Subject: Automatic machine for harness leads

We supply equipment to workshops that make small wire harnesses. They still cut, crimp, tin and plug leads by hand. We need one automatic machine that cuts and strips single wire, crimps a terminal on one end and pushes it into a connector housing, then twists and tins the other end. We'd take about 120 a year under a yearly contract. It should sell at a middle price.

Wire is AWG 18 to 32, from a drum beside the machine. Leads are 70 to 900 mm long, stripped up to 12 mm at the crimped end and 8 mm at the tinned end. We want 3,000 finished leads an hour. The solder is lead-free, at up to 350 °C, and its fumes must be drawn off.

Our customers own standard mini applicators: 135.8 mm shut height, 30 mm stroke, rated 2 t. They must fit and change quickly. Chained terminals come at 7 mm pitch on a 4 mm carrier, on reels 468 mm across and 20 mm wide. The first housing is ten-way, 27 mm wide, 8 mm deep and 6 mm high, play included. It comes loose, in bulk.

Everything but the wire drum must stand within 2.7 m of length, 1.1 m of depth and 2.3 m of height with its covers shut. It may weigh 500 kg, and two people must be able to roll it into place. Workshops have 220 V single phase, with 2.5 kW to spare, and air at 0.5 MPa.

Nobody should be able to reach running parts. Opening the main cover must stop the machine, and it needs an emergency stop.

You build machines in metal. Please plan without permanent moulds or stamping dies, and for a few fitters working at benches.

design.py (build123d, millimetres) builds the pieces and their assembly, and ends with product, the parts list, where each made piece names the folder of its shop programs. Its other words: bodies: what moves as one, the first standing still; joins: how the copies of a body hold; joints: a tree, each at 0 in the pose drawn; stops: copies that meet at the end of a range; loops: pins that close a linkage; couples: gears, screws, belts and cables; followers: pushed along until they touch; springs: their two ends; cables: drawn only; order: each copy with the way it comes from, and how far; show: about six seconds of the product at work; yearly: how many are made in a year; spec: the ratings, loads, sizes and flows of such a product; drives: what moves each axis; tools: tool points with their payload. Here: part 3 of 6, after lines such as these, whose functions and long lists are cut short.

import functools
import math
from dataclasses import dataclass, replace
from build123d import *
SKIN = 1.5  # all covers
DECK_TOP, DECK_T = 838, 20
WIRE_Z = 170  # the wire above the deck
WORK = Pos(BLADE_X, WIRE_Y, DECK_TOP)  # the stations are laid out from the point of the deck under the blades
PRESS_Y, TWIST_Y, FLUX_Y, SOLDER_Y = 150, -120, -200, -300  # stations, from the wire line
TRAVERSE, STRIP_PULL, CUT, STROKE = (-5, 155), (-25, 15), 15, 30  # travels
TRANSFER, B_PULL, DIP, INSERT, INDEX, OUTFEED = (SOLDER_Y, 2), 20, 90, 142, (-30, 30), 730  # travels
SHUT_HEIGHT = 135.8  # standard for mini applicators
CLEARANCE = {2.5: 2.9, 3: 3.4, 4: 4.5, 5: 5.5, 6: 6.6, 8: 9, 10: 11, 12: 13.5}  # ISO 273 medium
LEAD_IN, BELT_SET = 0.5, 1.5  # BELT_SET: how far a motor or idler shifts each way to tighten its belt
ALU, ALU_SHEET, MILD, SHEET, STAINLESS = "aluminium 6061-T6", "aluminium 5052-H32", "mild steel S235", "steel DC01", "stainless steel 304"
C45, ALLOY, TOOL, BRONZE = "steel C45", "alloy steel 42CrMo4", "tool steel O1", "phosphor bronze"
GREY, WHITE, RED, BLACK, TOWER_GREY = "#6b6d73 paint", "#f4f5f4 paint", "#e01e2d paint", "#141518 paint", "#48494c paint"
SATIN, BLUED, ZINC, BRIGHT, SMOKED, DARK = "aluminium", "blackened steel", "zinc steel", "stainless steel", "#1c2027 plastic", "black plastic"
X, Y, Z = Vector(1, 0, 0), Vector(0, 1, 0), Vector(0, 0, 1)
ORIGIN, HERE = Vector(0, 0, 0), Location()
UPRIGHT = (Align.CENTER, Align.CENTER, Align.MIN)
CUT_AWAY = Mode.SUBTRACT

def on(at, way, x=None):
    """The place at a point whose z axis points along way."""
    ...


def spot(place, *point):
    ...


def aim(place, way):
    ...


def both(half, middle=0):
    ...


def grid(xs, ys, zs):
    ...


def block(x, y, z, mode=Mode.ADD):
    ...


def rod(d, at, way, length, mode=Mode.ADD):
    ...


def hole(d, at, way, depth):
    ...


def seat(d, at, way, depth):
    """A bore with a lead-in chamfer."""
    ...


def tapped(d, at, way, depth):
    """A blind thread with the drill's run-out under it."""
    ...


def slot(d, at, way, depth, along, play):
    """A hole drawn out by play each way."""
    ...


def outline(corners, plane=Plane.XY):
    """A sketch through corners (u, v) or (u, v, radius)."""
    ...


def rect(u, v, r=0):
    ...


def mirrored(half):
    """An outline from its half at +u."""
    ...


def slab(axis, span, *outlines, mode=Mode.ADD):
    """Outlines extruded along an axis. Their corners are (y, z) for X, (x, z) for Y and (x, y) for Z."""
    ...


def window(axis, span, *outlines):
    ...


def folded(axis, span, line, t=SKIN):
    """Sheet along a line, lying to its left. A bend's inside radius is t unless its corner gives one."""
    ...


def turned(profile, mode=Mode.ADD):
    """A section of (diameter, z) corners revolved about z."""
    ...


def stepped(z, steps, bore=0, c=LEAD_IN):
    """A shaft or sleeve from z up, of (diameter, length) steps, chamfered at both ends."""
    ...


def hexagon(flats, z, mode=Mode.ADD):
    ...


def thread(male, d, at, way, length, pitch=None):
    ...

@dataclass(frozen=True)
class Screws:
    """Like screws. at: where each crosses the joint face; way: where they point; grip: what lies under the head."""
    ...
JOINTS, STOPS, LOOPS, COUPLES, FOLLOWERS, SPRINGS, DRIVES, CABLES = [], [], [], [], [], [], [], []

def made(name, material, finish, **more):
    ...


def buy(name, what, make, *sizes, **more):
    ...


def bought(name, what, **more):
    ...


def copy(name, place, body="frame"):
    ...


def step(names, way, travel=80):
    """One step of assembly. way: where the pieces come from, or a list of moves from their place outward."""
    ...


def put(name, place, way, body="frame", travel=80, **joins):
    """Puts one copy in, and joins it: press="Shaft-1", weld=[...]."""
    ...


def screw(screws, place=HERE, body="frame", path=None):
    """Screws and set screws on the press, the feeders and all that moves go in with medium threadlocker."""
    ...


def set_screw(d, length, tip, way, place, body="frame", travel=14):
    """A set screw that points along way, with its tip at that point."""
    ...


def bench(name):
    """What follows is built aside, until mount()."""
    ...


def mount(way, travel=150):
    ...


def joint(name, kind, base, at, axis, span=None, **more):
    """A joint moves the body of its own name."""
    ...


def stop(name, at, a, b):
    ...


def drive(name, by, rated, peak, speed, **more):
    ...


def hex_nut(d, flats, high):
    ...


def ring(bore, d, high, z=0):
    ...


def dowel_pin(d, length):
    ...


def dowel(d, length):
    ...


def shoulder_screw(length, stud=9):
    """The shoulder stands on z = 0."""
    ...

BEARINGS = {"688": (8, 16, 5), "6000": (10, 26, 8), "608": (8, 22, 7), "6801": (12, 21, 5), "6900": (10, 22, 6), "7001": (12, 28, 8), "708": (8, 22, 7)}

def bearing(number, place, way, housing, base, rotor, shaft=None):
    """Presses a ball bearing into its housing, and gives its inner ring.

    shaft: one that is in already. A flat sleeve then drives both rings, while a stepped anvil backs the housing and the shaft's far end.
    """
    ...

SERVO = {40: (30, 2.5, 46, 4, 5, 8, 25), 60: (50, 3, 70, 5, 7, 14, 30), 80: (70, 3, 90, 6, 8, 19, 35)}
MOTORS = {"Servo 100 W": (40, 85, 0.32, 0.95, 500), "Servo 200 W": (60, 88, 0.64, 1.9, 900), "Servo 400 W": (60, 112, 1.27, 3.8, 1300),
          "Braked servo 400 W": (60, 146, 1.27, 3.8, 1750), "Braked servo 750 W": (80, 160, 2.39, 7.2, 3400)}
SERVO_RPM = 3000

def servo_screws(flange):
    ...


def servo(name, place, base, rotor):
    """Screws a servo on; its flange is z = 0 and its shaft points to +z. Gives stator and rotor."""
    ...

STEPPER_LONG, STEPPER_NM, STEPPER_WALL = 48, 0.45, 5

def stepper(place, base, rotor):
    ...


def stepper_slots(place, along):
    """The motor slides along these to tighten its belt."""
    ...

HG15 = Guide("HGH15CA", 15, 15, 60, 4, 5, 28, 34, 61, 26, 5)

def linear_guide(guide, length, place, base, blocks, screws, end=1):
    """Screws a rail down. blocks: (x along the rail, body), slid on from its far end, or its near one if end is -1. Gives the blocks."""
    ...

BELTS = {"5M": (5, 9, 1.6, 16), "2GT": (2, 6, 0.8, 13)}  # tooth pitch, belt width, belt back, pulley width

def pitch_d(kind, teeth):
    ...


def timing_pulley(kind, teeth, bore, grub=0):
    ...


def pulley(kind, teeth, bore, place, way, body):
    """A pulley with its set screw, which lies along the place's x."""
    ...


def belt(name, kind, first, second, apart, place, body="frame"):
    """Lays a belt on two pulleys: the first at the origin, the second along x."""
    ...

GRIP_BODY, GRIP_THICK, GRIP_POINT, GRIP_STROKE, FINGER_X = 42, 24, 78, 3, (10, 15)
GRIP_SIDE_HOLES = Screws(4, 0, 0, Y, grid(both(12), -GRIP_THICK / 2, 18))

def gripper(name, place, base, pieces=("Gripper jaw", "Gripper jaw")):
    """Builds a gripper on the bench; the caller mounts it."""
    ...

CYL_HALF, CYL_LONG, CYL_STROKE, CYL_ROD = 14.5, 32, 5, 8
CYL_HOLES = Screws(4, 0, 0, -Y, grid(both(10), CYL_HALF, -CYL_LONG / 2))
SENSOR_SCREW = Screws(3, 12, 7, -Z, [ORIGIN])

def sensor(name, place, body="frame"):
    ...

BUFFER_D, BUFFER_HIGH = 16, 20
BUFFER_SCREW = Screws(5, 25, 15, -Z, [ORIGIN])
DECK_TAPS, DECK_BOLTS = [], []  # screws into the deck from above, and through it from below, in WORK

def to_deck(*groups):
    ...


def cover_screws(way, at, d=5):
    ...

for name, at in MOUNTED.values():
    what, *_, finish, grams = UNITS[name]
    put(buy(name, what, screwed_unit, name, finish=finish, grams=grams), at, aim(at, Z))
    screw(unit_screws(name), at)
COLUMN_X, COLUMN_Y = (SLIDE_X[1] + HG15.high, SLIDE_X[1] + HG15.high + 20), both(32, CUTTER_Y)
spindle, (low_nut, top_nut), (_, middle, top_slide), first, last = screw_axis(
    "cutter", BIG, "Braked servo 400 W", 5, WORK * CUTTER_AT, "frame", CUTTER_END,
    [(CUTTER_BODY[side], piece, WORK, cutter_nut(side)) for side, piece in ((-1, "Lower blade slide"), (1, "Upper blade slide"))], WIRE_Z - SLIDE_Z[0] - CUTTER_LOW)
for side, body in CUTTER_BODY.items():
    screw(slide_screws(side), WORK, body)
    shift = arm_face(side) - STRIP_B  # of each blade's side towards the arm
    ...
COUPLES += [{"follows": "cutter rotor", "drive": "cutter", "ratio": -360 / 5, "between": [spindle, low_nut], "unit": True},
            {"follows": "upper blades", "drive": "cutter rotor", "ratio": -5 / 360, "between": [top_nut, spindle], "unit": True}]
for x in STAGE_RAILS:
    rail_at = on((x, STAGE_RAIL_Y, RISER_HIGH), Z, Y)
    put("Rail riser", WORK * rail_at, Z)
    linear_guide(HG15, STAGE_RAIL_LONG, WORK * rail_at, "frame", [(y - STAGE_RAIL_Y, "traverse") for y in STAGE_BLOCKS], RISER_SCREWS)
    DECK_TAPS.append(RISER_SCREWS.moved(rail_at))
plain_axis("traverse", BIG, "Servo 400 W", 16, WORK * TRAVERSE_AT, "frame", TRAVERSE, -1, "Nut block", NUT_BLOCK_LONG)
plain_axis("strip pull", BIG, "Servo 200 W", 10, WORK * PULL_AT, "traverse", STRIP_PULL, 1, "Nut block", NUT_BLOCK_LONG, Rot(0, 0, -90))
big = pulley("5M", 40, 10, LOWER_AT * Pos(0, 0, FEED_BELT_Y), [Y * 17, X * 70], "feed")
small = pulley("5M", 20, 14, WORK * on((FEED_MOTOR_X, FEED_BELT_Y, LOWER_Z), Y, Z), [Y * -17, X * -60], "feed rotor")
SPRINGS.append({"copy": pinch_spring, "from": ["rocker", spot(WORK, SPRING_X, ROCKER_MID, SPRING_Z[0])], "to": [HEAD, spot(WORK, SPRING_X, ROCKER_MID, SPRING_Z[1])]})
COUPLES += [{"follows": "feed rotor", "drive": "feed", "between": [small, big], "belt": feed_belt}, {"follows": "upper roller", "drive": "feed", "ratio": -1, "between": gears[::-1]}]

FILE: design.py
# ================================================================ press, in PRESS (z from the deck, the ram on the z axis)
PRESS_AT = Pos(8, PRESS_Y, 0)
PRESS = WORK * PRESS_AT
TABLE, PRESS_HALF, WEB_HALF, CAST_STOCK, DRAFT = WIRE_Z - 45, 55, 15, 3, 1.5
RAM_FACE = TABLE + SHUT_HEIGHT + STROKE  # at the top of the stroke
CLAW_T, ROD_LONG, WRIST_Z, ROD_HALF, WRIST_D, BUSH_D, CRANK_PIN_D, BIG_END_D = 8, 75, 380, 10, 20, 23, 30, 40
CRANK_Z = WRIST_Z + ROD_LONG - STROKE / 2
WAY_X, BOSS_X, WAY_Z, BOSS_TOP, THROAT, TABLE_X0, TABLE_X1 = 18, (35, 135), (298, 400), 494, 66, -33, 56
RAM_HALF, RAM_FLANGE, RAM_TOP, WAY_PLAY, NEEDLE_D, JOURNAL, STUB_D = 25, (ROD_HALF + 0.1, 35), 396, 0.03, 45, 35, 20
NEEDLE_SEAT, WRIST_SCREW = NEEDLE_D - 0.04, Vector(-14, 0, WRIST_Z + WRIST_D / 2)
GEARBOX_AT, GEARBOX_LONG, GEARBOX_RATIO, GEARBOX_SEAT = on((BOSS_X[1], 0, CRANK_Z), X, Z), 110, 15, 382
PRESS_FEET = Screws(12, 35, DECK_T, Z, grid((0, 150), both(32), 0))
GIB_SCREWS = Screws(8, 35, 22, X, grid(WAY_X, 43, both(34, 348) + (348,)))
GEARBOX_SCREWS = Screws(6, 25, 12, -Z, grid(both(45), both(45), 0))
CLAW_SCREWS = Screws(5, 12, 3, Z, grid(both(10), both(19), RAM_FACE + CLAW_T))
APPLICATOR_SCREWS = Screws(8, 20, 7, -Z, grid(-22, both(36), TABLE))
STROKE_SENSOR = on((BOSS_X[0], -43, CRANK_Z + 14), -X, -Z)
MIRROR_GIB = Pos(0, 0, 2 * 348) * Rot(180, 0, 0)
STRIP_Z, TERMINAL_PITCH, TRACK_X, TRACK_Y, FENCE_X, PILOT_X = WIRE_Z - 4, 7, (-32, -8.5), (13, 95), -18.5, -16.5  # the wire comes in over the terminal's open wings


CASTING_SIDE = [(TABLE_X0, -CAST_STOCK, 4), (180, -CAST_STOCK, 4), (180, 130, 60), (BOSS_X[1] + CAST_STOCK, 370, 60), (BOSS_X[1] + CAST_STOCK, BOSS_TOP, 6),
                (BOSS_X[0] - CAST_STOCK, BOSS_TOP, 6), (BOSS_X[0] - CAST_STOCK, WAY_Z[1], 6), (WAY_X - CAST_STOCK, WAY_Z[1], 4), (WAY_X - CAST_STOCK, WAY_Z[0], 4),
                (THROAT, WAY_Z[0], 20), (THROAT, TABLE + CAST_STOCK, 6), (TABLE_X0, TABLE + CAST_STOCK, 4)]


@functools.cache
def press_casting():
    """As it leaves the sand, parted at y = 0."""
    pocket = [(-12, 30, 10), (158, 30, 10), (158, 125, 30), (110, 404, 10), (54, 404, 10), (54, 322, 10), (88, 322, 20), (88, 102, 14), (-12, 102, 10)]
    with BuildPart() as hollow:
        extrude(outline(pocket, Plane.XZ.offset(-PRESS_HALF)).face(), PRESS_HALF - WEB_HALF, taper=2 * DRAFT)
        fillet(hollow.faces().sort_by(Axis.Y)[0].edges(), 5)
        mirror(about=Plane.XZ)
    with BuildPart() as part:
        extrude(outline(CASTING_SIDE, Plane.XZ).face(), PRESS_HALF, both=True, taper=DRAFT)
        add(hollow, mode=CUT_AWAY)
    return part.part


@made("Press body", "cast iron", WHITE)
def make_press_body():
    wide = both(PRESS_HALF + 1)
    with BuildPart() as part:
        add(press_casting())
        block((-50, 200), wide, (-10, 0), CUT_AWAY)
        block((-50, TABLE_X1), wide, (TABLE, TABLE + 20), CUT_AWAY)
        block((0, WAY_X), wide, (WAY_Z[0] - 10, BOSS_TOP), CUT_AWAY)
        block((0, BOSS_X[0]), wide, (WAY_Z[1] + 1, BOSS_TOP + 1), CUT_AWAY)
        block((BOSS_X[1], 200), wide, (GEARBOX_SEAT, BOSS_TOP + 1), CUT_AWAY)
        seat(NEEDLE_SEAT, (BOSS_X[0], 0, CRANK_Z), X, 100)
        seat(60, GEARBOX_AT.position, -X, 4)
        for screws in (PRESS_FEET, GIB_SCREWS, GIB_SCREWS.moved(MIRROR_GIB), GEARBOX_SCREWS.moved(GEARBOX_AT), APPLICATOR_SCREWS, SENSOR_SCREW.moved(STROKE_SENSOR)):
            screws.tap()
    return part.part


DISC_X, DISC_D, KEY_X, STUB_END = (ROD_HALF + 1, BOSS_X[0] - 1), 66, (142, 170), 175


def crank_blank():
    with BuildPart() as part:
        stepped(-ROD_HALF, [(DISC_D, DISC_X[1] + ROD_HALF), (JOURNAL - 0.03, BOSS_X[1] - 4 - DISC_X[1]), (STUB_D - 0.02, STUB_END - BOSS_X[1] + 4)])
    return part.part


def crankshaft(stock=0):
    """z is the press's x, x points up.  stock: left on the pin for grinding."""
    with BuildPart() as part:
        add(crank_blank())
        hole(DISC_D + 2, Z * -ROD_HALF, Z, ROD_HALF + DISC_X[0])
        rod(CRANK_PIN_D - 0.03 + 2 * stock, (STROKE / 2, 0, -ROD_HALF), Z, ROD_HALF + DISC_X[0])
        hole(8, (0, DISC_D / 2, DISC_X[1] - 6), -Y, 8)  # marks the top of the stroke for its sensor
        window(X, (STUB_D / 2 - 3.5, STUB_D), rect(both(3), KEY_X, 2.99))  # DIN 6885 keyseat
    return part.part


@made("Crankshaft", ALLOY, "steel")
def make_crankshaft():
    return crankshaft()


@made("Connecting rod", ALLOY, BLUED)
def make_connecting_rod():
    with BuildPart() as part:
        slab(X, both(ROD_HALF), mirrored([(17, -17, 16), (17, 8, 12), (12, 22, 20), (12, ROD_LONG - 34, 20), (27, ROD_LONG - 14, 20), (27, ROD_LONG + 27, 26)]))
        seat(BUSH_D, (-ROD_HALF, 0, 0), X, 2 * ROD_HALF)
        seat(BIG_END_D, (-ROD_HALF, 0, ROD_LONG), X, 2 * ROD_HALF)
    return part.part


@made("Ram", ALLOY, "steel")
def make_ram():
    low, back = RAM_FACE + CLAW_T, WAY_X - WAY_PLAY
    with BuildPart() as part:
        block((-WAY_X, back), both(RAM_HALF), (low, RAM_TOP))
        block((RAM_FLANGE[0], back), both(RAM_FLANGE[1]), (low, RAM_TOP))
        block(both(RAM_FLANGE[0]), both(RAM_FLANGE[1]), (WRIST_Z - 20, RAM_TOP), CUT_AWAY)
        block(both(WAY_X), both(12.5), (low, low + 8), CUT_AWAY)  # takes the applicator's T-head
        seat(WRIST_D, (-WAY_X, 0, WRIST_Z), X, 2 * WAY_X)
        hole(4, WRIST_SCREW - Z, Z, 10)
        CLAW_SCREWS.tap()
    return part.part


@made("Ram claw", C45, BLUED)
def make_ram_claw():
    back = WAY_X - 0.5
    with BuildPart() as part:
        slab(Z, (RAM_FACE, RAM_FACE + CLAW_T), [(-WAY_X, -25), (back, -25), (back, 25), (-WAY_X, 25), (-WAY_X, 8.2), (8.2, 8.2, 8), (8.2, -8.2, 8), (-WAY_X, -8.2)])
        CLAW_SCREWS.clear(5)
    return part.part


@made("Gib", BRONZE, "bronze")
def make_gib():
    z = both(48, 348)
    with BuildPart() as part:
        block((WAY_X - GIB_SCREWS.grip, WAY_X), (RAM_HALF + WAY_PLAY, 52), z)
        block((RAM_FLANGE[0] - WAY_PLAY, WAY_X), (RAM_HALF, RAM_FLANGE[1] + 0.5), z, CUT_AWAY)
        GIB_SCREWS.clear()
    return part.part


GEARBOX = "planetary gearbox 15:1, size 90, keyed hollow output 20"
PRESS_MOTOR_AT = Pos(0, 0, GEARBOX_LONG) * Rot(180, 0, 0)
GEARBOX_GRUBS = (Vector(-STUB_D / 2 + 0.01, 0, 25), Vector(-SERVO[80][5] / 2, 0, GEARBOX_LONG - 20))


@bought("Gearbox case", GEARBOX, finish=SATIN, material="steel", grams=2900, threads=servo_screws(80).moved(PRESS_MOTOR_AT).threads())
def gearbox_case():
    with BuildPart() as part:
        slab(Z, (0, 12), rect(both(54), both(54), 8))
        stepped(-3, [(59.96, 3), (84, GEARBOX_LONG)])
        slab(Z, (GEARBOX_LONG - 16, GEARBOX_LONG), rect(both(40), both(40), 8))
        hole(36.06, (0, 0, -3), Z, GEARBOX_LONG)
        hole(60.4, (0, 0, 44), Z, 24)
        hole(SERVO[80][0], (0, 0, GEARBOX_LONG), -Z, 4)
        hole(8, list(GEARBOX_GRUBS), -X, 45)
        GEARBOX_SCREWS.clear()
        servo_screws(80).moved(PRESS_MOTOR_AT).tap()
    return part.part


@bought("Gearbox output", GEARBOX, finish="steel", material="steel", grams=600, threads=[thread(False, 5, GEARBOX_GRUBS[0], -X, 8)])
def gearbox_output():
    with BuildPart() as part:
        stepped(0, [(36, 44.1), (60, 23.8)])
        hole(STUB_D, ORIGIN, Z, 42)
        block((0, STUB_D / 2 + 2.8), both(3), (0, 42), CUT_AWAY)
        hole(5, Vector(0, 0, GEARBOX_GRUBS[0].Z), -X, 18)
    return part.part


@bought("Gearbox input", GEARBOX, finish="steel", material="steel", grams=200, threads=[thread(False, 5, GEARBOX_GRUBS[1], -X, 8)])
def gearbox_input():
    with BuildPart() as part:
        stepped(68.5, [(36, GEARBOX_LONG - 74)])
        hole(SERVO[80][5], (0, 0, GEARBOX_LONG), -Z, 36)
        hole(5, Vector(0, 0, GEARBOX_GRUBS[1].Z), -X, 18)
    return part.part


@bought("Key", "parallel key DIN 6885 A 6 x 6 x 28", finish="steel", material="steel")
def parallel_key():
    with BuildPart() as part:
        slab(X, (STUB_D / 2 - 3.5, STUB_D / 2 + 2.5), rect(both(3), KEY_X, 2.99))
    return part.part


# The spent carrier leaves the shear by this tube, which goes down between cutter and press; a hose leads it on to the scrap bin. In WORK
CARRIER, CARRIER_D, CARRIER_WALL, CARRIER_R = Vector(PRESS_AT.position.X + PILOT_X, (COLUMN_Y[1] + PRESS_Y - PRESS_HALF) / 2, 0), 8, 1, 32
CARRIER_RISE, CARRIER_REACH = (-50, STRIP_Z - CARRIER_R), 15
CARRIER_FOOT_SCREWS = Screws(4, 12, 3, -Z, grid(-32, (104, 122), 0))


@made("Carrier tube", STAINLESS, BRIGHT)
def make_carrier_tube():
    with BuildPart() as part:
        with BuildLine(Plane.YZ):
            up = Line((0, CARRIER_RISE[0]), (0, CARRIER_RISE[1]))
            bend = JernArc(up @ 1, up % 1, CARRIER_R, -90)
            Line(bend @ 1, bend @ 1 + Y * CARRIER_REACH)
        with BuildSketch(Plane.XY.offset(CARRIER_RISE[0])):
            Circle(CARRIER_D / 2)
            Circle(CARRIER_D / 2 - CARRIER_WALL, mode=CUT_AWAY)
        sweep()
    return part.part


@made("Carrier tube foot", STAINLESS, BRIGHT)
def make_carrier_tube_foot():
    """The tube is TIG-welded into its notch."""
    last = CARRIER_FOOT_SCREWS.at[-1]
    (left, right), (front, back), toe = both(6, last.X), both(4.5, CARRIER.Y), CARRIER.X - 2
    with BuildPart() as part:
        slab(Z, (0, CARRIER_FOOT_SCREWS.grip), [(left, front, 4), (toe, front), (toe, back), (right, back, 1), (right, last.Y + 7, 4), (left, last.Y + 7, 4)])
        hole(CARRIER_D + 0.1, CARRIER, Z, CARRIER_FOOT_SCREWS.grip)
        CARRIER_FOOT_SCREWS.clear()
    return part.part


bench("carrier tube")
put("Carrier tube foot", WORK, -X, weld=put("Carrier tube", WORK * Pos(CARRIER), Z))
mount(Z, 400)
to_deck(CARRIER_FOOT_SCREWS)
CRANK_AT = PRESS * on((0, 0, CRANK_Z), X, Z)
needles = lambda name, bore, d, wide: buy(f"Needle bearing {name}", f"needle roller bearing {name}", ring, bore, d, wide, finish="chrome", material="steel")
bench("press unit")
body = put("Press body", PRESS, Z)
for x, way, wide in ((BOSS_X[0] + 1, -X, 30), (BOSS_X[1] - 25, X, 20)):  # they bear 34 and 15 kN at full force
    put(needles(f"NK{JOURNAL}/{wide}", JOURNAL, NEEDLE_D, wide), CRANK_AT * Pos(0, 0, x), way, press=body)
bench("crankshaft")
put("Crankshaft", CRANK_AT, -X, "press")
put(buy("Thrust washer", "thrust washer AS3552", ring, JOURNAL + 0.6, 52, 0.98, finish="steel", material="steel"), CRANK_AT * Pos(0, 0, DISC_X[1]), X, "press", 150)
put("Key", CRANK_AT, Z, "press", 20)
mount(-X, 180)
box = PRESS * GEARBOX_AT
_, output, sun = step([copy("Gearbox case", box), copy("Gearbox output", box, "press"), copy("Gearbox input", box, "press rotor")], X, 60)
screw(GEARBOX_SCREWS, box)
press_motor = servo("Braked servo 750 W", box * PRESS_MOTOR_AT, "frame", "press rotor")
for tip, turning in zip(GEARBOX_GRUBS, ("press", "press rotor")):
    set_screw(5, 6, tip, X, box, turning, 40)
sensor("stroke", PRESS * STROKE_SENSOR)
bench("ram and rod")
bench("rod")
link = put("Connecting rod", PRESS * Pos(0, 0, WRIST_Z), Z, "rod")
bush = buy("Wrist bush", "wrapped bronze bush 20 x 23 x 20 with grease pockets", ring, WRIST_D + 0.04, BUSH_D + 0.06, 2 * ROD_HALF, finish="bronze", material=BRONZE)  # 49 MPa at full force
put(bush, PRESS * on((-ROD_HALF, 0, WRIST_Z), X), -X, "rod", press=link)
put(needles("NK30/20", CRANK_PIN_D, BIG_END_D + 0.03, 2 * ROD_HALF), PRESS * on((-ROD_HALF, 0, WRIST_Z + ROD_LONG), X), -X, "rod", press=link)
mount(Z)
put("Ram", PRESS, -Z, "ram")
put(buy("Wrist pin", "hardened pin 20 g6 x 35", dowel_pin, WRIST_D - 0.01, 35, finish="steel", material="steel"), PRESS * on((-17.5, 0, WRIST_Z), X), -X, "ram")
set_screw(4, 6, WRIST_SCREW, -Z, PRESS, "ram")
put("Ram claw", PRESS, -Z, "ram")
screw(CLAW_SCREWS, PRESS, "ram")
mount(-X)
for place in (PRESS, PRESS * MIRROR_GIB):
    put("Gib", place, -X)
    screw(GIB_SCREWS, place)
joint("press", "hinge", "frame", spot(PRESS, BOSS_X[0], 0, CRANK_Z), X)
joint("press rotor", "hinge", "frame", spot(box, 0, 0, GEARBOX_LONG), X)
joint("rod", "hinge", "press", spot(PRESS, 0, 0, WRIST_Z + ROD_LONG), X)
joint("ram", "slide", "frame", spot(PRESS, 0, 0, WRIST_Z), -Z, (0, STROKE))
LOOPS.append({"between": ["rod", "ram"], "at": spot(PRESS, 0, 0, WRIST_Z), "axis": X})
COUPLES.append({"follows": "press rotor", "drive": "press", "ratio": GEARBOX_RATIO, "between": [sun, output], "unit": True})
drive("press", press_motor, *(0.94 * GEARBOX_RATIO * torque for torque in MOTORS["Braked servo 750 W"][2:4]), 6 * SERVO_RPM / GEARBOX_RATIO, brake=True)

# ================================================================ applicator, in PRESS, for terminals at 7 mm pitch on a carrier 4 wide
APP_FLOOR, APP_HALF, APP_RAM_HALF, APP_GUIDE_Z, DIAL_T, PUNCH_T, PUNCH_TOP = TABLE + 15, 8, 15, (200, 234), 6, 3, 228
APP_RAM_Z = (206, RAM_FACE - 15)
LEVER_X, LEVER_PIVOT, CAM_PIN_Y, CAM_PIN_Z, CAM_SLOPE = (-25, -19), (40, 217), 10, 270, 11  # the finger's stroke is 9.8: it idles until the punches are clear
APP_BODY_SCREWS = Screws(8, 20, 7, Z, grid(30, (-12, 32), APP_FLOOR))
APP_GIB_SCREWS = Screws(4, 10, 3, X, grid(-APP_HALF - 0.05, 22, both(9, sum(APP_GUIDE_Z) / 2)))
MIRROR_APP_GIB = Pos(0, 0, sum(APP_GUIDE_Z)) * Rot(180, 0, 0)
PUNCH_SCREWS = Screws(4, 16, 3 * PUNCH_T, X, grid(-APP_HALF, 0, (212, 222)))
ANVIL_X, ANVIL_HALF = -APP_HALF - 2 * PUNCH_T, 12.5
SHEAR_X, SHEAR_Z, SHEAR_HALF, SHEAR_EAR, SHEAR_TRAVEL, SHEAR_WALL = (ANVIL_X - 8, ANVIL_X - 0.03), (APP_FLOOR + 9, STRIP_Z + 1.8), 4, (153, 156), 2.5, 3
SHEAR_COIL, SHEAR_WIRE = 6, 0.6
ANVIL_SCREWS = Screws(4, 25, -APP_HALF - SHEAR_X[0] + SHEAR_WALL, X, grid(-APP_HALF, both(8.5), APP_FLOOR + 5))
TRACK_SCREWS = Screws(4, 30, 22, -Z, grid(-25.5, (19, 59), APP_FLOOR))
LEAF_T, DRAG_Z, DRAG_Y, TOE_Y, TOE_Z = 0.3, STRIP_Z + 3, (72, 92), (50, 67), (176, 182)
DRAG_SCREWS = Screws(3, 6, LEAF_T, -Z, grid(-28.5, both(6, sum(DRAG_Y) / 2), DRAG_Z))
STRIP_GUIDE_SCREWS = cover_screws(-Y, grid((-26, -15), TRACK_Y[1], APP_FLOOR + 12), 4)
FINGER_SCREWS = Screws(3, 6, LEAF_T, -Z, grid(sum(LEVER_X) / 2, both(3.25, 59), TOE_Z[1]))
TERMINAL_SENSOR = on((TRACK_X[0], 48, STRIP_Z - 16), -X, Z)
# Punches: width of the throat; heights of its top and of the legs over the anvil, at the bottom of the stroke
PUNCHES = {"Conductor punch": (2.1, 1, -4.5), "Insulation punch": (2.6, 2.2, -4.5), "Shear punch": (2.8, 4.5, 0)}


@made("Applicator base", C45, BLUED)
def make_applicator_base():
    with BuildPart() as part:
        slab(Z, (TABLE, APP_FLOOR), rect((TABLE_X0, 52), (-46, TRACK_Y[1]), 3))
        APPLICATOR_SCREWS.clear(8)
        APP_BODY_SCREWS.clear(8)
        TRACK_SCREWS.tap(15)
    return part.part


@made("Applicator body", "cast iron", "#5a2a1c paint")
def make_applicator_body():
    front, (low, top) = -APP_HALF - 0.05, APP_GUIDE_Z
    with BuildPart() as part:
        block((front, 52), (-28, 50), (APP_FLOOR, top))
        block((LEVER_X[1], front), (31, 50), (low, top))
        block((front, 12), (-28, 50), (APP_FLOOR + 20, low), CUT_AWAY)
        block((front, -APP_HALF), (-28, 50), (APP_FLOOR, low), CUT_AWAY)
        block((front, APP_HALF + 0.03), both(APP_RAM_HALF + 0.03), (low, top), CUT_AWAY)
        tapped(6, (LEVER_X[1], *LEVER_PIVOT), X, 11)
        for screws in (APP_BODY_SCREWS, APP_GIB_SCREWS, APP_GIB_SCREWS.moved(MIRROR_APP_GIB), ANVIL_SCREWS):
            screws.tap()
    return part.part

@made("Applicator gib", C45, BLUED)
def make_applicator_gib():
    with BuildPart() as part:
        slab(X, (-APP_HALF - 3.05, -APP_HALF - 0.05), rect((10, 29), APP_GUIDE_Z, 1))
        APP_GIB_SCREWS.clear()
    return part.part


@made("Applicator ram", ALLOY, "steel", threads=[thread(False, 10, (0, 0, APP_RAM_Z[1]), -Z, 17)])
def make_applicator_ram():
    with BuildPart() as part:
        block(both(APP_HALF), both(APP_RAM_HALF), APP_RAM_Z)
        block((-APP_HALF - 3 * PUNCH_T, -APP_HALF), both(8), (PUNCH_TOP, PUNCH_TOP + 14))  # the punches bear on this shoulder
        tapped(10, (0, 0, APP_RAM_Z[1]), -Z, 17)
        hole(5, (-APP_HALF, CAM_PIN_Y, CAM_PIN_Z), X, 2 * APP_HALF)
        PUNCH_SCREWS.tap(2 * APP_HALF)
    return part.part


HEAD_THREAD, DIAL_D, DIAL_TICKS = (-13, 6.5), 32, 15


def t_head_blank():
    first, last = HEAD_THREAD
    with BuildPart() as part:
        stepped(first, [(10, last - first), (7.7, RAM_FACE - APP_RAM_Z[1] - DIAL_T - last), (DIAL_D, DIAL_T), (16, CLAW_T + 0.06), (24, 7.8)])
    return part.part


@made("T-head", ALLOY, BLUED, threads=[thread(True, 10, Z * HEAD_THREAD[1], -Z, HEAD_THREAD[1] - HEAD_THREAD[0])])
def make_t_head():
    """Turning it sets the crimp height, 0.1 mm a notch; a nut locks it. One setting serves both crimps"""
    with BuildPart() as part:
        add(t_head_blank())
        with Locations((0, 0, RAM_FACE - APP_RAM_Z[1] - DIAL_T)), PolarLocations(DIAL_D / 2 + 1.2, DIAL_TICKS):
            Cylinder(2.2, DIAL_T, align=UPRIGHT, mode=CUT_AWAY)
    return part.part


def punch(name):
    """The largest crimp takes 8 kN."""
    wide, *heights = PUNCHES[name]
    (root, low), neck = (STRIP_Z + STROKE + z for z in heights), STRIP_Z + STROKE + 7
    with BuildPart() as part:
        slab(X, (-PUNCH_T, 0), mirrored([(wide / 2, root, wide / 2 - 0.02), (wide / 2, low + 2.5), (wide / 2 + 1.2, low), (4, low), (4, neck, 3), (8, neck + 5), (8, PUNCH_TOP, 1)]))
        PUNCH_SCREWS.moved(Pos(APP_HALF, 0, 0)).clear()
    return part.part


@made("Conductor punch", TOOL, "steel")
def make_conductor_punch():
    return punch("Conductor punch")


@made("Insulation punch", TOOL, "steel")
def make_insulation_punch():
    return punch("Insulation punch")


@made("Shear punch", TOOL, "steel")
def make_shear_punch():
    return punch("Shear punch")


@made("Anvil", TOOL, "steel")
def make_anvil():
    with BuildPart() as part:
        slab(X, (ANVIL_X, -APP_HALF), mirrored([(ANVIL_HALF, APP_FLOOR), (ANVIL_HALF, APP_FLOOR + 15), (0.95, STRIP_Z - 7, 3), (0.95, STRIP_Z)]))
        ANVIL_SCREWS.clear()
    return part.part


@made("Floating shear", TOOL, "steel")
def make_floating_shear():
    """The carrier runs through its slot. The shear punch drives it down, and its lip parts the terminal at the anvil's edge."""
    (front, back), (low, top), (lip, floor), ear = SHEAR_X, SHEAR_Z, (STRIP_Z + 0.5, STRIP_Z - 1.7), SHEAR_X[0] - SHEAR_WALL
    with BuildPart() as part:
        slab(Y, both(SHEAR_HALF), [(front, low), (back, low), (back, floor), (FENCE_X - 1.3, floor, 1.09), (FENCE_X - 1.3, lip, 1.09), (back, lip), (back, top), (front, top),
                                   (front, SHEAR_EAR[1], 1.1), (ear, SHEAR_EAR[1]), (ear, SHEAR_EAR[0]), (front, SHEAR_EAR[0], 1.1)])
    return part.part


@made("Shear guide", C45, BLUED)
def make_shear_guide():
    front, ear_z = SHEAR_X[0] - SHEAR_WALL, (SHEAR_EAR[0] - SHEAR_TRAVEL, SHEAR_EAR[1])
    with BuildPart() as part:
        block((front, ANVIL_X), both(ANVIL_HALF), (APP_FLOOR, STRIP_Z - 4))
        block((SHEAR_X[0] - 0.03, ANVIL_X), both(SHEAR_HALF + 0.03), (APP_FLOOR, STRIP_Z), CUT_AWAY)
        window(X, (front, ANVIL_X), rect(both(SHEAR_HALF + 2), ear_z, 2))  # ends the shear's travel both ways
        window(X, (SHEAR_X[0] - 1.2, ANVIL_X), rect(both(SHEAR_HALF + 2), (ear_z[0] - 1.2, ear_z[1] + 1.2), 2))
        ANVIL_SCREWS.clear()
    return part.part


@made("Shear spring", "spring steel", "steel")
def make_shear_spring():
    return ring(SHEAR_COIL - 2 * SHEAR_WIRE, SHEAR_COIL, SHEAR_Z[0] - APP_FLOOR)


@made("Strip track", C45, BLUED)
def make_strip_track():
    with BuildPart() as part:
        block(TRACK_X, TRACK_Y, (APP_FLOOR, STRIP_Z))
        block((TRACK_X[0], FENCE_X), TRACK_Y, (STRIP_Z, STRIP_Z + 0.5))
        block((TRACK_X[0], -25), (DRAG_Y[0] - 2, TRACK_Y[1]), (STRIP_Z, DRAG_Z))
        slot(2.5, [Vector(PILOT_X, 30, STRIP_Z)], -Z, 4, Y, 10.5)  # under the carrier's pilot holes, for the finger's tip
        TRACK_SCREWS.clear(5)
        for screws in (DRAG_SCREWS, STRIP_GUIDE_SCREWS, SENSOR_SCREW.moved(TERMINAL_SENSOR)):
            screws.tap()
    return part.part


@made("Drag spring", "spring steel", BLUED)
def make_drag_spring():
    """Presses the carrier with 12 N, so that the returning finger can't draw it back."""
    with BuildPart() as part:
        folded(Y, DRAG_Y, [(TRACK_X[0], DRAG_Z), (-24.5, DRAG_Z, 2), (PILOT_X, STRIP_Z + 0.3)], LEAF_T)
        DRAG_SCREWS.clear()
    return part.part


CAM_WAY = Vector(0, math.sin(math.radians(CAM_SLOPE)), -math.cos(math.radians(CAM_SLOPE)))


@made("Feed lever", C45, BLUED)
def make_feed_lever():
    (y, z), pin = LEVER_PIVOT, Vector(LEVER_X[0], CAM_PIN_Y, CAM_PIN_Z)
    with BuildPart() as part:
        slab(X, (LEVER_X[0], LEVER_X[1] - 0.05), [(pin.Y - 10, 280, 6), (pin.Y + 9, 280, 6), (pin.Y + 15, 246, 8), (y + 10, z + 8, 8), (y + 10, z - 8, 8), (y + 4, 196, 5), (y + 4, TOE_Z[1], 3),
                                                  (TOE_Y[1], TOE_Z[1]), (TOE_Y[1], TOE_Z[0]), (y - 4, TOE_Z[0], 5), (y - 4, 201, 5), (y - 14, z, 8), (pin.Y - 4, 234, 6)])
        slot(5.05, [pin + CAM_WAY * 13], X, 6, CAM_WAY, 15)
        hole(8, (LEVER_X[0], y, z), X, 6)
        FINGER_SCREWS.tap(TOE_Z[1] - TOE_Z[0])
    return part.part


@made("Feed finger", "spring steel", BLUED)
def make_feed_finger():
    """A leaf pawl: its tip drops into a pilot hole, and springs up over the carrier on the way back. Its slot centres the terminal on the anvil."""
    tip, pad, (near, far) = 3 * TERMINAL_PITCH, LEVER_X[0] - 2, both(2, PILOT_X)
    with BuildPart() as part:
        folded(X, (pad, far), [(tip, STRIP_Z - 0.6), (TOE_Y[0], TOE_Z[1], 2), (TOE_Y[1], TOE_Z[1])], LEAF_T)
        window(Z, (STRIP_Z - 2, TOE_Z[1] + 2), [(pad, tip - 1), (PILOT_X - 0.6, tip - 1), (PILOT_X - 0.6, tip + 5), (near, tip + 14), (near, TOE_Y[0] + 1.5), (pad, TOE_Y[0] + 1.5)],
               [(far, tip - 1), (far, tip + 14), (PILOT_X + 0.6, tip + 5), (PILOT_X + 0.6, tip - 1)])
        slot(CLEARANCE[3], [sum(FINGER_SCREWS.heads(), ORIGIN) / 2], -Z, LEAF_T, Y, 4.5)
    return part.part


@made("Strip guide", STAINLESS, BRIGHT)
def make_strip_guide():
    y = TRACK_Y[1] + SKIN
    with BuildPart() as part:
        folded(X, (TRACK_X[0], -4), [(y, APP_FLOOR + 4), (y, STRIP_Z - SKIN), (y + 82, STRIP_Z - SKIN, 70), (y + 82, 400)])
        STRIP_GUIDE_SCREWS.clear()
    return part.part


bench("applicator")
put("Applicator base", PRESS, Z)
put("Applicator body", PRESS, Z)
screw(APP_BODY_SCREWS, PRESS)
put("Anvil", PRESS, -X)
SHEAR_FOOT = spot(PRESS, sum(SHEAR_X) / 2, 0, APP_FLOOR)
shear_spring = put("Shear spring", Pos(SHEAR_FOOT), -X, "shear")
shear = put("Floating shear", PRESS, -X, "shear")
shear_guide = put("Shear guide", PRESS, -X)
screw(ANVIL_SCREWS, PRESS)
bench("applicator ram")
slide = put("Applicator ram", PRESS, -X, "ram")
put(dowel(5, 30), PRESS * on((LEVER_X[0] - 1, CAM_PIN_Y, CAM_PIN_Z), X), -X, "ram", press=slide)
bench("T-head")
put("T-head", PRESS * Pos(0, 0, APP_RAM_Z[1]), Z, "ram")
put(buy("Thin nut M10", "ISO4035 M10", hex_nut, 10, 16, 5), PRESS * Pos(0, 0, APP_RAM_Z[1]), -Z, "ram")
mount(Z)
punches = [put(name, PRESS * Pos(-APP_HALF - k * PUNCH_T, 0, 0), -X, "ram") for k, name in enumerate(PUNCHES)]
screw(PUNCH_SCREWS, PRESS, "ram")
mount(-X)
for place in (PRESS, PRESS * MIRROR_APP_GIB):
    put("Applicator gib", place, -X)
    screw(APP_GIB_SCREWS, place)
mount(-X)
screw(APPLICATOR_SCREWS, PRESS, path=[Z * 30, X * -40])
put("Strip track", PRESS, -X)
screw(TRACK_SCREWS, PRESS, path=[Z * 36, X * -40])
put("Drag spring", PRESS, Z, travel=20)
screw(DRAG_SCREWS, PRESS)
sensor("terminal", PRESS * TERMINAL_SENSOR)
put("Strip guide", PRESS, Y)
screw(STRIP_GUIDE_SCREWS, PRESS)
put("Feed lever", PRESS, -X, "feed lever")
put(shoulder_screw(6.1), PRESS * on((LEVER_X[1], *LEVER_PIVOT), -X), -X)
put("Feed finger", PRESS, [Z * 15, Y * 48, X * -80], "feed lever")
screw(FINGER_SCREWS, PRESS, "feed lever")
mount([Z * 5, Y * 300])
to_deck(PRESS_FEET.moved(PRESS_AT))
joint("feed lever", "hinge", "frame", spot(PRESS, LEVER_X[1], *LEVER_PIVOT), X)
LOOPS.append({"between": ["feed lever", "ram"], "type": "slot", "at": spot(PRESS, sum(LEVER_X) / 2, CAM_PIN_Y, CAM_PIN_Z), "axis": X, "along": CAM_WAY})
SHEAR_SEAT = SHEAR_FOOT + Z * (SHEAR_Z[0] - APP_FLOOR)
joint("shear", "slide", "frame", SHEAR_SEAT + Z * 8, -Z, (0, SHEAR_TRAVEL))
stop("shear", 0, shear, shear_guide)
stop("shear", SHEAR_TRAVEL, shear, shear_guide)
FOLLOWERS.append({"joint": "shear", "between": [shear, punches[-1]], "toward": -1})
SPRINGS.append({"copy": shear_spring, "from": ["frame", SHEAR_FOOT], "to": ["shear", SHEAR_SEAT]})

# ================================================================ belt axes: transfer and outfeed share motor, pulleys and clamp plate
BELT_R, BELT_BACK, BELT_OUT, MOTOR_WALL = pitch_d("5M", 20) / 2, BELTS["5M"][2], 10, 12  # the belt runs BELT_OUT over the face that the motor looks through
BELT_MOTOR = Pos(0, 0, -BELT_OUT - MOTOR_WALL) * Rot(0, 0, -90)
IDLER = "toothed tension idler 5M, 20 teeth, with two bearings, on an eccentric bush with an M8 screw"
IDLER_SCREW = Vector(0, BELT_SET, -BELT_OUT)
CLAMP_SCREWS = Screws(4, 12, 4 + BELT_BACK, Y, grid(both(8), 0, 9))  # x along the belt, y out of its back, z across it


@bought("Idler wheel", IDLER, finish=SATIN, material="aluminium")
def idler_wheel():
    return timing_pulley("5M", 20, 12.06)


@bought("Idler stud", IDLER, finish="steel", material="steel", threads=[thread(True, 8, IDLER_SCREW, -Z, 10)])
def idler_stud():
    with BuildPart() as part:
        stepped(-BELT_OUT, [(15, BELT_OUT - 8.1), (12, 16.2), (15, 2)])
        rod(8, IDLER_SCREW, -Z, 10)
        hexagon(5, (6, 11), CUT_AWAY)
    return part.part


@bought("Belt clamp plate", "toothed clamp plate for 5M belt", finish=SATIN, material="aluminium")
def belt_clamp_plate():
    with BuildPart() as part:
        block(both(14), (-4 - BELT_BACK, -BELT_BACK), (-5, 15))
        block(both(14), (-BELT_BACK, 0), (5, 15))
        CLAMP_SCREWS.clear()
    return part.part


def belt_axis(name, place, apart):
    """Motor, pulley, idler and belt. The place is the drive pulley's middle, with x toward the idler."""
    out, rotor = aim(place, Z), name + " rotor"
    motor = servo("Servo 400 W", place * BELT_MOTOR, "frame", rotor)
    wheel = pulley("5M", 20, 14, place, out, rotor)
    idler, _ = step([copy("Idler wheel", place * Pos(apart, 0, 0), name + " idler"), copy("Idler stud", place * Pos(apart, 0, 0))], out, 30)
    loop = belt(f"{name.capitalize()} belt", "5M", 20, 20, apart, place)
    joint(rotor, "hinge", "frame", place.position, out)
    joint(name + " idler", "hinge", "frame", spot(place, apart, 0, 0), out)
    COUPLES.append({"follows": name + " idler", "drive": rotor, "between": [idler, wheel], "belt": loop})
    drive(name, motor, *(1000 * torque / BELT_R for torque in MOTORS["Servo 400 W"][2:4]), 3000)
    return wheel, loop


def buffers(name, span, places, runner):
    for at, place in zip(span, places):
        stop(name, at, runner, put("Rail buffer", place, aim(place, Z), travel=30))
        screw(BUFFER_SCREW, place)


# ================================================================ transfer, end B pull and dip, in WORK
TRANSFER_RAILS, TRANSFER_RAIL_Y, TRANSFER_RAIL_LONG, CARRIAGE_Y = (56, 150), -380, 380, -43
TRANSFER_AT, TRANSFER_APART = on((100, -398, BELT_OUT), Z, Y), 395
TRANSFER_RAIL_SCREWS = HG15.rail_screws(TRANSFER_RAIL_LONG, 20)
CARRIAGE_Z = (HG15.high, HG15.high + 10)
CARRIAGE_SCREWS = HG15.block_screws(10, 5.5).moved(*(Pos(x, CARRIAGE_Y, 0) for x in TRANSFER_RAILS))
TRANSFER_CLAMP_AT = on((TRANSFER_AT.position.X + BELT_R + BELT_BACK, CARRIAGE_Y, BELT_OUT), Z, -Y)
CLAMP_BLOCK_T = 10
CLAMP_BLOCK_SCREWS = Screws(4, 12, 5, -Z, grid(both(15), CLAMP_BLOCK_T / 2, CARRIAGE_Z[0] - BELT_OUT))
TRANSFER_BUFFERS = [Pos(TRANSFER_RAILS[1] + 16, CARRIAGE_Y + at + side * (HG15.long + BUFFER_D) / 2, 0) for at, side in zip(TRANSFER, (-1, 1))]
PILLAR_X, PILLAR_Y = (172, 192), (CARRIAGE_Y - 26, -24)  # carries the insert axis
PILLAR_FOOT_SCREWS = Screws(6, 20, 10, Z, grid(sum(PILLAR_X) / 2, both(14, sum(PILLAR_Y) / 2), CARRIAGE_Z[1]))
TRANSFER_SENSOR = on((TRANSFER_RAILS[1] + 25, CARRIAGE_Y - 30, 0), Z, Y)
TABLE_X, TABLE_HALF, TABLE_Z = (44, 124), 25, (CARRIAGE_Z[1], CARRIAGE_Z[1] + 32)
TABLE_SCREWS = Screws(5, 16, 8, -Z, grid((84, 108), CARRIAGE_Y, TABLE_Z[0]))
DIP_X, DIP_Z, DIP_Y, DIP_MOTOR_X, DIP_BELT_Y, DIP_SHAFT = 38, WIRE_Z - GRIP_POINT + 18, (-53, -33), 100, -60, 8
DIP_MOTOR_AT = on((DIP_MOTOR_X, DIP_Y[0] + STEPPER_WALL, DIP_Z), -Y, -Z)
DIP_BRACKET_SCREWS = Screws(4, 30, 24, -Z, grid((56, 70), CARRIAGE_Y, TABLE_Z[1]))
B_GRIPPER_AT = on((DIP_X, 0, WIRE_Z - GRIP_POINT), Z, Y)
DIP_ARM_SCREWS = replace(GRIP_SIDE_HOLES, length=12, grip=8).moved(B_GRIPPER_AT)
DIP_HUB_Y = (DIP_Y[1] + 2, -20)
DIP_TEETH = (100, 20)  # the dip's motor holds the gripper level while end B is stripped
DIP_RATIO = DIP_TEETH[0] / DIP_TEETH[1]
SLIDE_TABLE = "air cylinder slide table, bore 12 twin, stroke 20, 0.5 MPa"


@made("Transfer carriage", ALU, SATIN)
def make_transfer_carriage():
    with BuildPart() as part:
        slab(Z, CARRIAGE_Z, rect((TRANSFER_RAILS[0] - 20, PILLAR_X[1]), both(26, CARRIAGE_Y), 2))
        PILLAR_FOOT_SCREWS.clear()
        CARRIAGE_SCREWS.clear(4.5)
        CLAMP_BLOCK_SCREWS.moved(TRANSFER_CLAMP_AT).clear(5)
        TABLE_SCREWS.tap(10)
    return part.part


@made("Belt clamp block", ALU, SATIN)
def make_belt_clamp_block():
    with BuildPart() as part:
        block(both(20), (0, CLAMP_BLOCK_T), (-6, CARRIAGE_Z[0] - BELT_OUT))
        CLAMP_SCREWS.tap(CLAMP_BLOCK_T)
        CLAMP_BLOCK_SCREWS.tap()
    return part.part


@bought("Slide table base", SLIDE_TABLE, finish=SATIN, material="aluminium", grams=230)
def slide_table_base():
    low = TABLE_Z[0]
    with BuildPart() as part:
        slab(X, TABLE_X, [(CARRIAGE_Y + u, low + v) for u, v in mirrored([(TABLE_HALF, 0), (TABLE_HALF, 17), (10, 17), (13, 24)])])
        block((TABLE_X[0] + 4, TABLE_X[0] + 10 + B_PULL), both(3, CARRIAGE_Y), (low + 19, low + 24), CUT_AWAY)
        TABLE_SCREWS.clear(16)
    return part.part


@bought("Slide table top", SLIDE_TABLE, finish=SATIN, material="aluminium", grams=120, threads=DIP_BRACKET_SCREWS.threads(7.5))
def slide_table_top():
    low = TABLE_Z[0]
    with BuildPart() as part:
        block(TABLE_X, both(TABLE_HALF, CARRIAGE_Y), (low + 17.5, TABLE_Z[1]))
        window(X, TABLE_X, [(CARRIAGE_Y + u, low + v) for u, v in mirrored([(10.04, 17), (13.05, 24.03)])])
        block((TABLE_X[0] + 4, TABLE_X[0] + 10), both(2.5, CARRIAGE_Y), (low + 19.5, low + 25))  # the lug that ends its stroke
        hole(10, TABLE_SCREWS.at, Z, 32)
        DIP_BRACKET_SCREWS.tap(7.5)
    return part.part


@made("Dip bracket", ALU, SATIN)
def make_dip_bracket():
    left, right, top, wide = DIP_X - 13, DIP_MOTOR_X + 22, DIP_Z + 22, BEARINGS["688"][2]
    with BuildPart() as part:
        slab(Y, DIP_Y, [(TABLE_X[0] + 2, TABLE_Z[1]), (right, TABLE_Z[1]), (right, top), (left, top, 8), (left, DIP_Z - 14, 8)])
        window(Y, (DIP_MOTOR_AT.position.Y, DIP_Y[1]), rect((DIP_MOTOR_X - 24, right + 10), (DIP_Z - 22, top + 10), 4))
        stepper_slots(DIP_MOTOR_AT, X)
        hole(13.5, (DIP_X, DIP_Y[0], DIP_Z), Y, 20)
        seat(16, (DIP_X, DIP_Y[0], DIP_Z), Y, wide)
        seat(16, (DIP_X, DIP_Y[1], DIP_Z), -Y, wide)
        DIP_BRACKET_SCREWS.clear(top - TABLE_Z[1] - DIP_BRACKET_SCREWS.grip)
    return part.part


@made("Dip shaft", C45, "steel")
def make_dip_shaft():
    """z is WORK's y."""
    first = DIP_BELT_Y - 7
    with BuildPart() as part:
        stepped(first, [(DIP_SHAFT, DIP_Y[1] - first), (10, DIP_HUB_Y[0] - DIP_Y[1]), (DIP_SHAFT, DIP_HUB_Y[1] - DIP_HUB_Y[0])])
        block((DIP_SHAFT / 2 - 0.5, 6), both(6), (DIP_HUB_Y[0] + 2, DIP_HUB_Y[1]), CUT_AWAY)
    return part.part


@made("Dip arm", ALU, SATIN)
def make_dip_arm():
    face, (front, back) = DIP_X + GRIP_THICK / 2, DIP_HUB_Y
    with BuildPart() as part:
        slab(Z, both(10, DIP_Z), [(DIP_X - 10, front), (face + 8, front), (face + 8, 17), (face, 17), (face, back, 3), (DIP_X - 10, back)])
        seat(DIP_SHAFT + 0.02, (DIP_X, front, DIP_Z), Y, back - front)
        hole(4, (DIP_X, back - 5, DIP_Z), Z, 10)
        DIP_ARM_SCREWS.clear()
    return part.part


for x in TRANSFER_RAILS:
    rail_at = on((x, TRANSFER_RAIL_Y, 0), Z, Y)
    (runner,) = linear_guide(HG15, TRANSFER_RAIL_LONG, WORK * rail_at, "frame", [(CARRIAGE_Y - TRANSFER_RAIL_Y, "transfer")], TRANSFER_RAIL_SCREWS, -1)
    DECK_TAPS.append(TRANSFER_RAIL_SCREWS.moved(rail_at))
buffers("transfer", TRANSFER, [WORK * at for at in TRANSFER_BUFFERS], runner)
DECK_TAPS.append(BUFFER_SCREW.moved(*TRANSFER_BUFFERS))
sensor("transfer", WORK * TRANSFER_SENSOR)
DECK_TAPS.append(SENSOR_SCREW.moved(TRANSFER_SENSOR))
wheel, loop = belt_axis("transfer", WORK * TRANSFER_AT, TRANSFER_APART)
bench("transfer clamp")
clamp_block = put("Belt clamp block", WORK * TRANSFER_CLAMP_AT, Z, "transfer")
put("Belt clamp plate", WORK * TRANSFER_CLAMP_AT, -X, "transfer")
screw(CLAMP_SCREWS, WORK * TRANSFER_CLAMP_AT, "transfer")
mount(Z)
bench("transfer carriage")
put("Transfer carriage", WORK, Z, "transfer")
put("Insert pillar", WORK, Z, "transfer")
screw(PILLAR_FOOT_SCREWS, WORK, "transfer")
mount(Z, 60)
screw(CARRIAGE_SCREWS, WORK, "transfer")
screw(CLAMP_BLOCK_SCREWS, WORK * TRANSFER_CLAMP_AT, "transfer")
joint("transfer", "slide", "frame", spot(WORK, TRANSFER_RAILS[0], CARRIAGE_Y, HG15.high), Y, TRANSFER)
COUPLES.append({"follows": "transfer rotor", "drive": "transfer", "ratio": math.degrees(1 / BELT_R), "between": [wheel, clamp_block], "belt": loop})
table = step([copy("Slide table base", WORK, "transfer"), copy("Slide table top", WORK, "end B pull")], Z, 40)
screw(TABLE_SCREWS, WORK, "transfer")
joint("end B pull", "slide", "transfer", spot(WORK, TABLE_X[0], CARRIAGE_Y, TABLE_Z[1]), X, (0, B_PULL))
stop("end B pull", 0, *table)
stop("end B pull", B_PULL, *table)
drive("end B pull", table, 95, 113, 300)
DIP_AT = WORK * on((DIP_X, 0, DIP_Z), Y, Z)
bench("dip unit")
bracket = put("Dip bracket", WORK, Z, "end B pull")
inner = bearing("688", DIP_AT * Pos(0, 0, DIP_Y[1] - BEARINGS["688"][2]), Y, bracket, "end B pull", "dip")
dip_shaft = put("Dip shaft", DIP_AT, Y, "dip", press=inner)  # a tube anvil backs the inner ring through the empty front seat
bearing("688", DIP_AT * Pos(0, 0, DIP_Y[0]), -Y, bracket, "end B pull", "dip", dip_shaft)
dip_motor = stepper(WORK * DIP_MOTOR_AT, "end B pull", "dip rotor")
big = pulley("2GT", DIP_TEETH[0], 8, DIP_AT * Pos(0, 0, DIP_BELT_Y), -Y, "dip")
small = pulley("2GT", DIP_TEETH[1], 5, WORK * on((DIP_MOTOR_X, DIP_BELT_Y, DIP_Z), Y), -Y, "dip rotor")
dip_belt = belt("Dip belt", "2GT", *DIP_TEETH, DIP_MOTOR_X - DIP_X, WORK * on((DIP_X, DIP_BELT_Y, DIP_Z), Y), "end B pull")
gripper("end B grip", WORK * B_GRIPPER_AT, "dip", ("Rear cranked jaw", "Front cranked jaw"))
put("Dip arm", WORK, X, "dip")
screw(DIP_ARM_SCREWS, WORK, "dip")
mount(Y, 40)
set_screw(4, 6, (DIP_SHAFT / 2 - 0.5, 0, DIP_HUB_Y[1] - 5), -X, DIP_AT, "dip")
mount([Y * -150, Z * 150])
screw(DIP_BRACKET_SCREWS, WORK, "end B pull")
joint("dip", "hinge", "end B pull", DIP_AT.position, -Y, (0, DIP), after={"transfer": FLUX_Y})
joint("dip rotor", "hinge", "end B pull", spot(WORK, DIP_MOTOR_AT.position), -Y)
COUPLES.append({"follows": "dip rotor", "drive": "dip", "between": [small, big], "belt": dip_belt})
drive("dip", dip_motor, DIP_RATIO * 0.75 * STEPPER_NM, DIP_RATIO * STEPPER_NM, 3600 / DIP_RATIO)

# ================================================================ twister, in WORK; its turning pieces have z along the wire and x up
TWIST_AT = on((0, TWIST_Y, WIRE_Z), X, Z)
STAND_X, STAND_TOP, TWIST_BELT_X, TWIST_DROP = (-66, -42), WIRE_Z + CYL_HALF, -73, 60
TWIST_MOTOR_AT = on((STAND_X[0] + STEPPER_WALL, TWIST_Y, WIRE_Z - TWIST_DROP), -X, Y)
CONE_CYLINDER_AT = on((-96, TWIST_Y, WIRE_Z), X, Y)
STAND_SCREWS = Screws(8, 35, DECK_T, Z, grid(sum(STAND_X) / 2, both(17, TWIST_Y), 0))
CONE_PLATE_SCREWS = Screws(4, 12, 5, -Z, grid(sum(STAND_X) / 2, both(20, TWIST_Y), STAND_TOP))
CONE_CYLINDER_SCREWS = replace(CYL_HOLES, length=10, grip=5).moved(CONE_CYLINDER_AT)
CHUCK_D, CHUCK_Z, CHUCK_FLAT, CHUCK_SLOT, SPINDLE_BORE = 26, (STAND_X[1] + 1, -8), 8, (2.5, -36), 5.1
FINGER_PIN, FINGER_TAIL, FINGER_SPRING = (8.5, -17), (0.96, -30.5), (7.5, -10)
CONE_TIP, CONE_ANGLE, FINGER_COIL, FINGER_WIRE = -27, 15, 3, 0.4


@made("Twister stand", ALU, SATIN)
def make_twister_stand():
    wide = BEARINGS["6801"][2]
    with BuildPart() as part:
        slab(X, STAND_X, rect(both(30, TWIST_Y), (0, STAND_TOP), 1))
        window(X, (TWIST_MOTOR_AT.position.X, STAND_X[1]), rect(both(22.5, TWIST_Y), both(24, WIRE_Z - TWIST_DROP), 5))
        stepper_slots(TWIST_MOTOR_AT, Z)
        hole(18, (STAND_X[0], TWIST_Y, WIRE_Z), X, 24)
        seat(21, (STAND_X[0], TWIST_Y, WIRE_Z), X, wide)
        seat(21, (STAND_X[1], TWIST_Y, WIRE_Z), -X, wide)
        STAND_SCREWS.tap()
        CONE_PLATE_SCREWS.tap()
    return part.part


def spindle_blank():
    with BuildPart() as part:
        stepped(-81, [(12, STAND_X[1] + 81), (14.5, 1), (CHUCK_D, CHUCK_Z[1] - CHUCK_Z[0])], SPINDLE_BORE)
    return part.part


@made("Twist spindle", C45, "steel")
def make_twist_spindle():
    half, floor = CHUCK_SLOT
    with BuildPart() as part:
        add(spindle_blank())
        for side in (1, -1):
            block(both(CHUCK_D), (side * CHUCK_FLAT, side * CHUCK_D), (CHUCK_Z[0] - 1, 0), CUT_AWAY)
        window(X, both(CHUCK_D), [(-half, 0), (-half, floor, 2), (half, floor, 2), (half, 0)])
        hole(3, grid(both(FINGER_PIN[0]), -CHUCK_FLAT, FINGER_PIN[1]), Y, 2 * CHUCK_FLAT)
    return part.part


@made("Twist finger", C45, BLUED)
def make_twist_finger():
    """Closed, the two faces lie parallel and 0.2 apart, and end short of the insulation."""
    with BuildPart() as part:
        slab(Y, both(CHUCK_SLOT[0] - 0.05), [FINGER_TAIL, (5, -33), (12.5, -24), (12.5, -8), (6, 7), (2.65, 7), (1.9, 0), (6, -4, 3), (6, -13, 3), (4.5, -16), (4, -26, 3)])
        hole(3.05, (FINGER_PIN[0], -3, FINGER_PIN[1]), Y, 6)
        hole(3.2, (FINGER_SPRING[0], 0, FINGER_SPRING[1]), -X, 3)
    return part.part


@made("Finger spring", "spring steel", "steel")
def make_finger_spring():
    return ring(FINGER_COIL - 2 * FINGER_WIRE, FINGER_COIL, 2 * FINGER_SPRING[0])


@made("Cone rod", ALLOY, "steel", threads=[thread(True, 3, (0, 0, -94), Z, 5)])
def make_cone_rod():
    slope, back = math.tan(math.radians(CONE_ANGLE)), CONE_CYLINDER_AT.position.X + CYL_ROD
    with BuildPart() as part:
        turned([(0, back - 6), (2.4, back - 6), (3, back - 5.7), (3, back - 1), (2.3, back - 1), (2.3, back), (5, back), (5, CONE_TIP - 2.5 / slope), (1, CONE_TIP - 0.5 / slope), (0, CONE_TIP - 0.5 / slope)])
    return part.part


@made("Cone cylinder plate", ALU, SATIN)
def make_cone_cylinder_plate():
    with BuildPart() as part:
        slab(Z, (STAND_TOP, STAND_TOP + 5), rect((-124, STAND_X[1] - 2), both(27, TWIST_Y), 4))
        CONE_PLATE_SCREWS.clear()
        CONE_CYLINDER_SCREWS.clear()
    return part.part


at = WORK * TWIST_AT
bench("twister")
stand = put("Twister stand", WORK, Z)
inner = bearing("6801", at * Pos(0, 0, STAND_X[1] - BEARINGS["6801"][2]), X, stand, "frame", "twist")
bench("spindle")
spindle = put("Twist spindle", at, X, "twist")
TWIST_FINGERS = {"twist finger 1": at, "twist finger 2": at * Rot(0, 0, 180)}
fingers = []
for body, place in TWIST_FINGERS.items():
    if fingers:
        spring = put("Finger spring", at * on((-FINGER_SPRING[0], 0, FINGER_SPRING[1]), X), aim(place, X), "twist finger 1", 30)
    fingers.append(put("Twist finger", place, aim(place, X), body, 20))
    put(dowel(3, 16), place * on((FINGER_PIN[0], -CHUCK_FLAT, FINGER_PIN[1]), Y), Y, "twist", 20, press=spindle)
    joint(body, "hinge", "twist", spot(place, FINGER_PIN[0], 0, FINGER_PIN[1]), aim(place, -Y), (0, 6.4))
mount(X, 60)  # the ram is slotted for the fingers, and a tube anvil backs the inner ring through the empty left seat
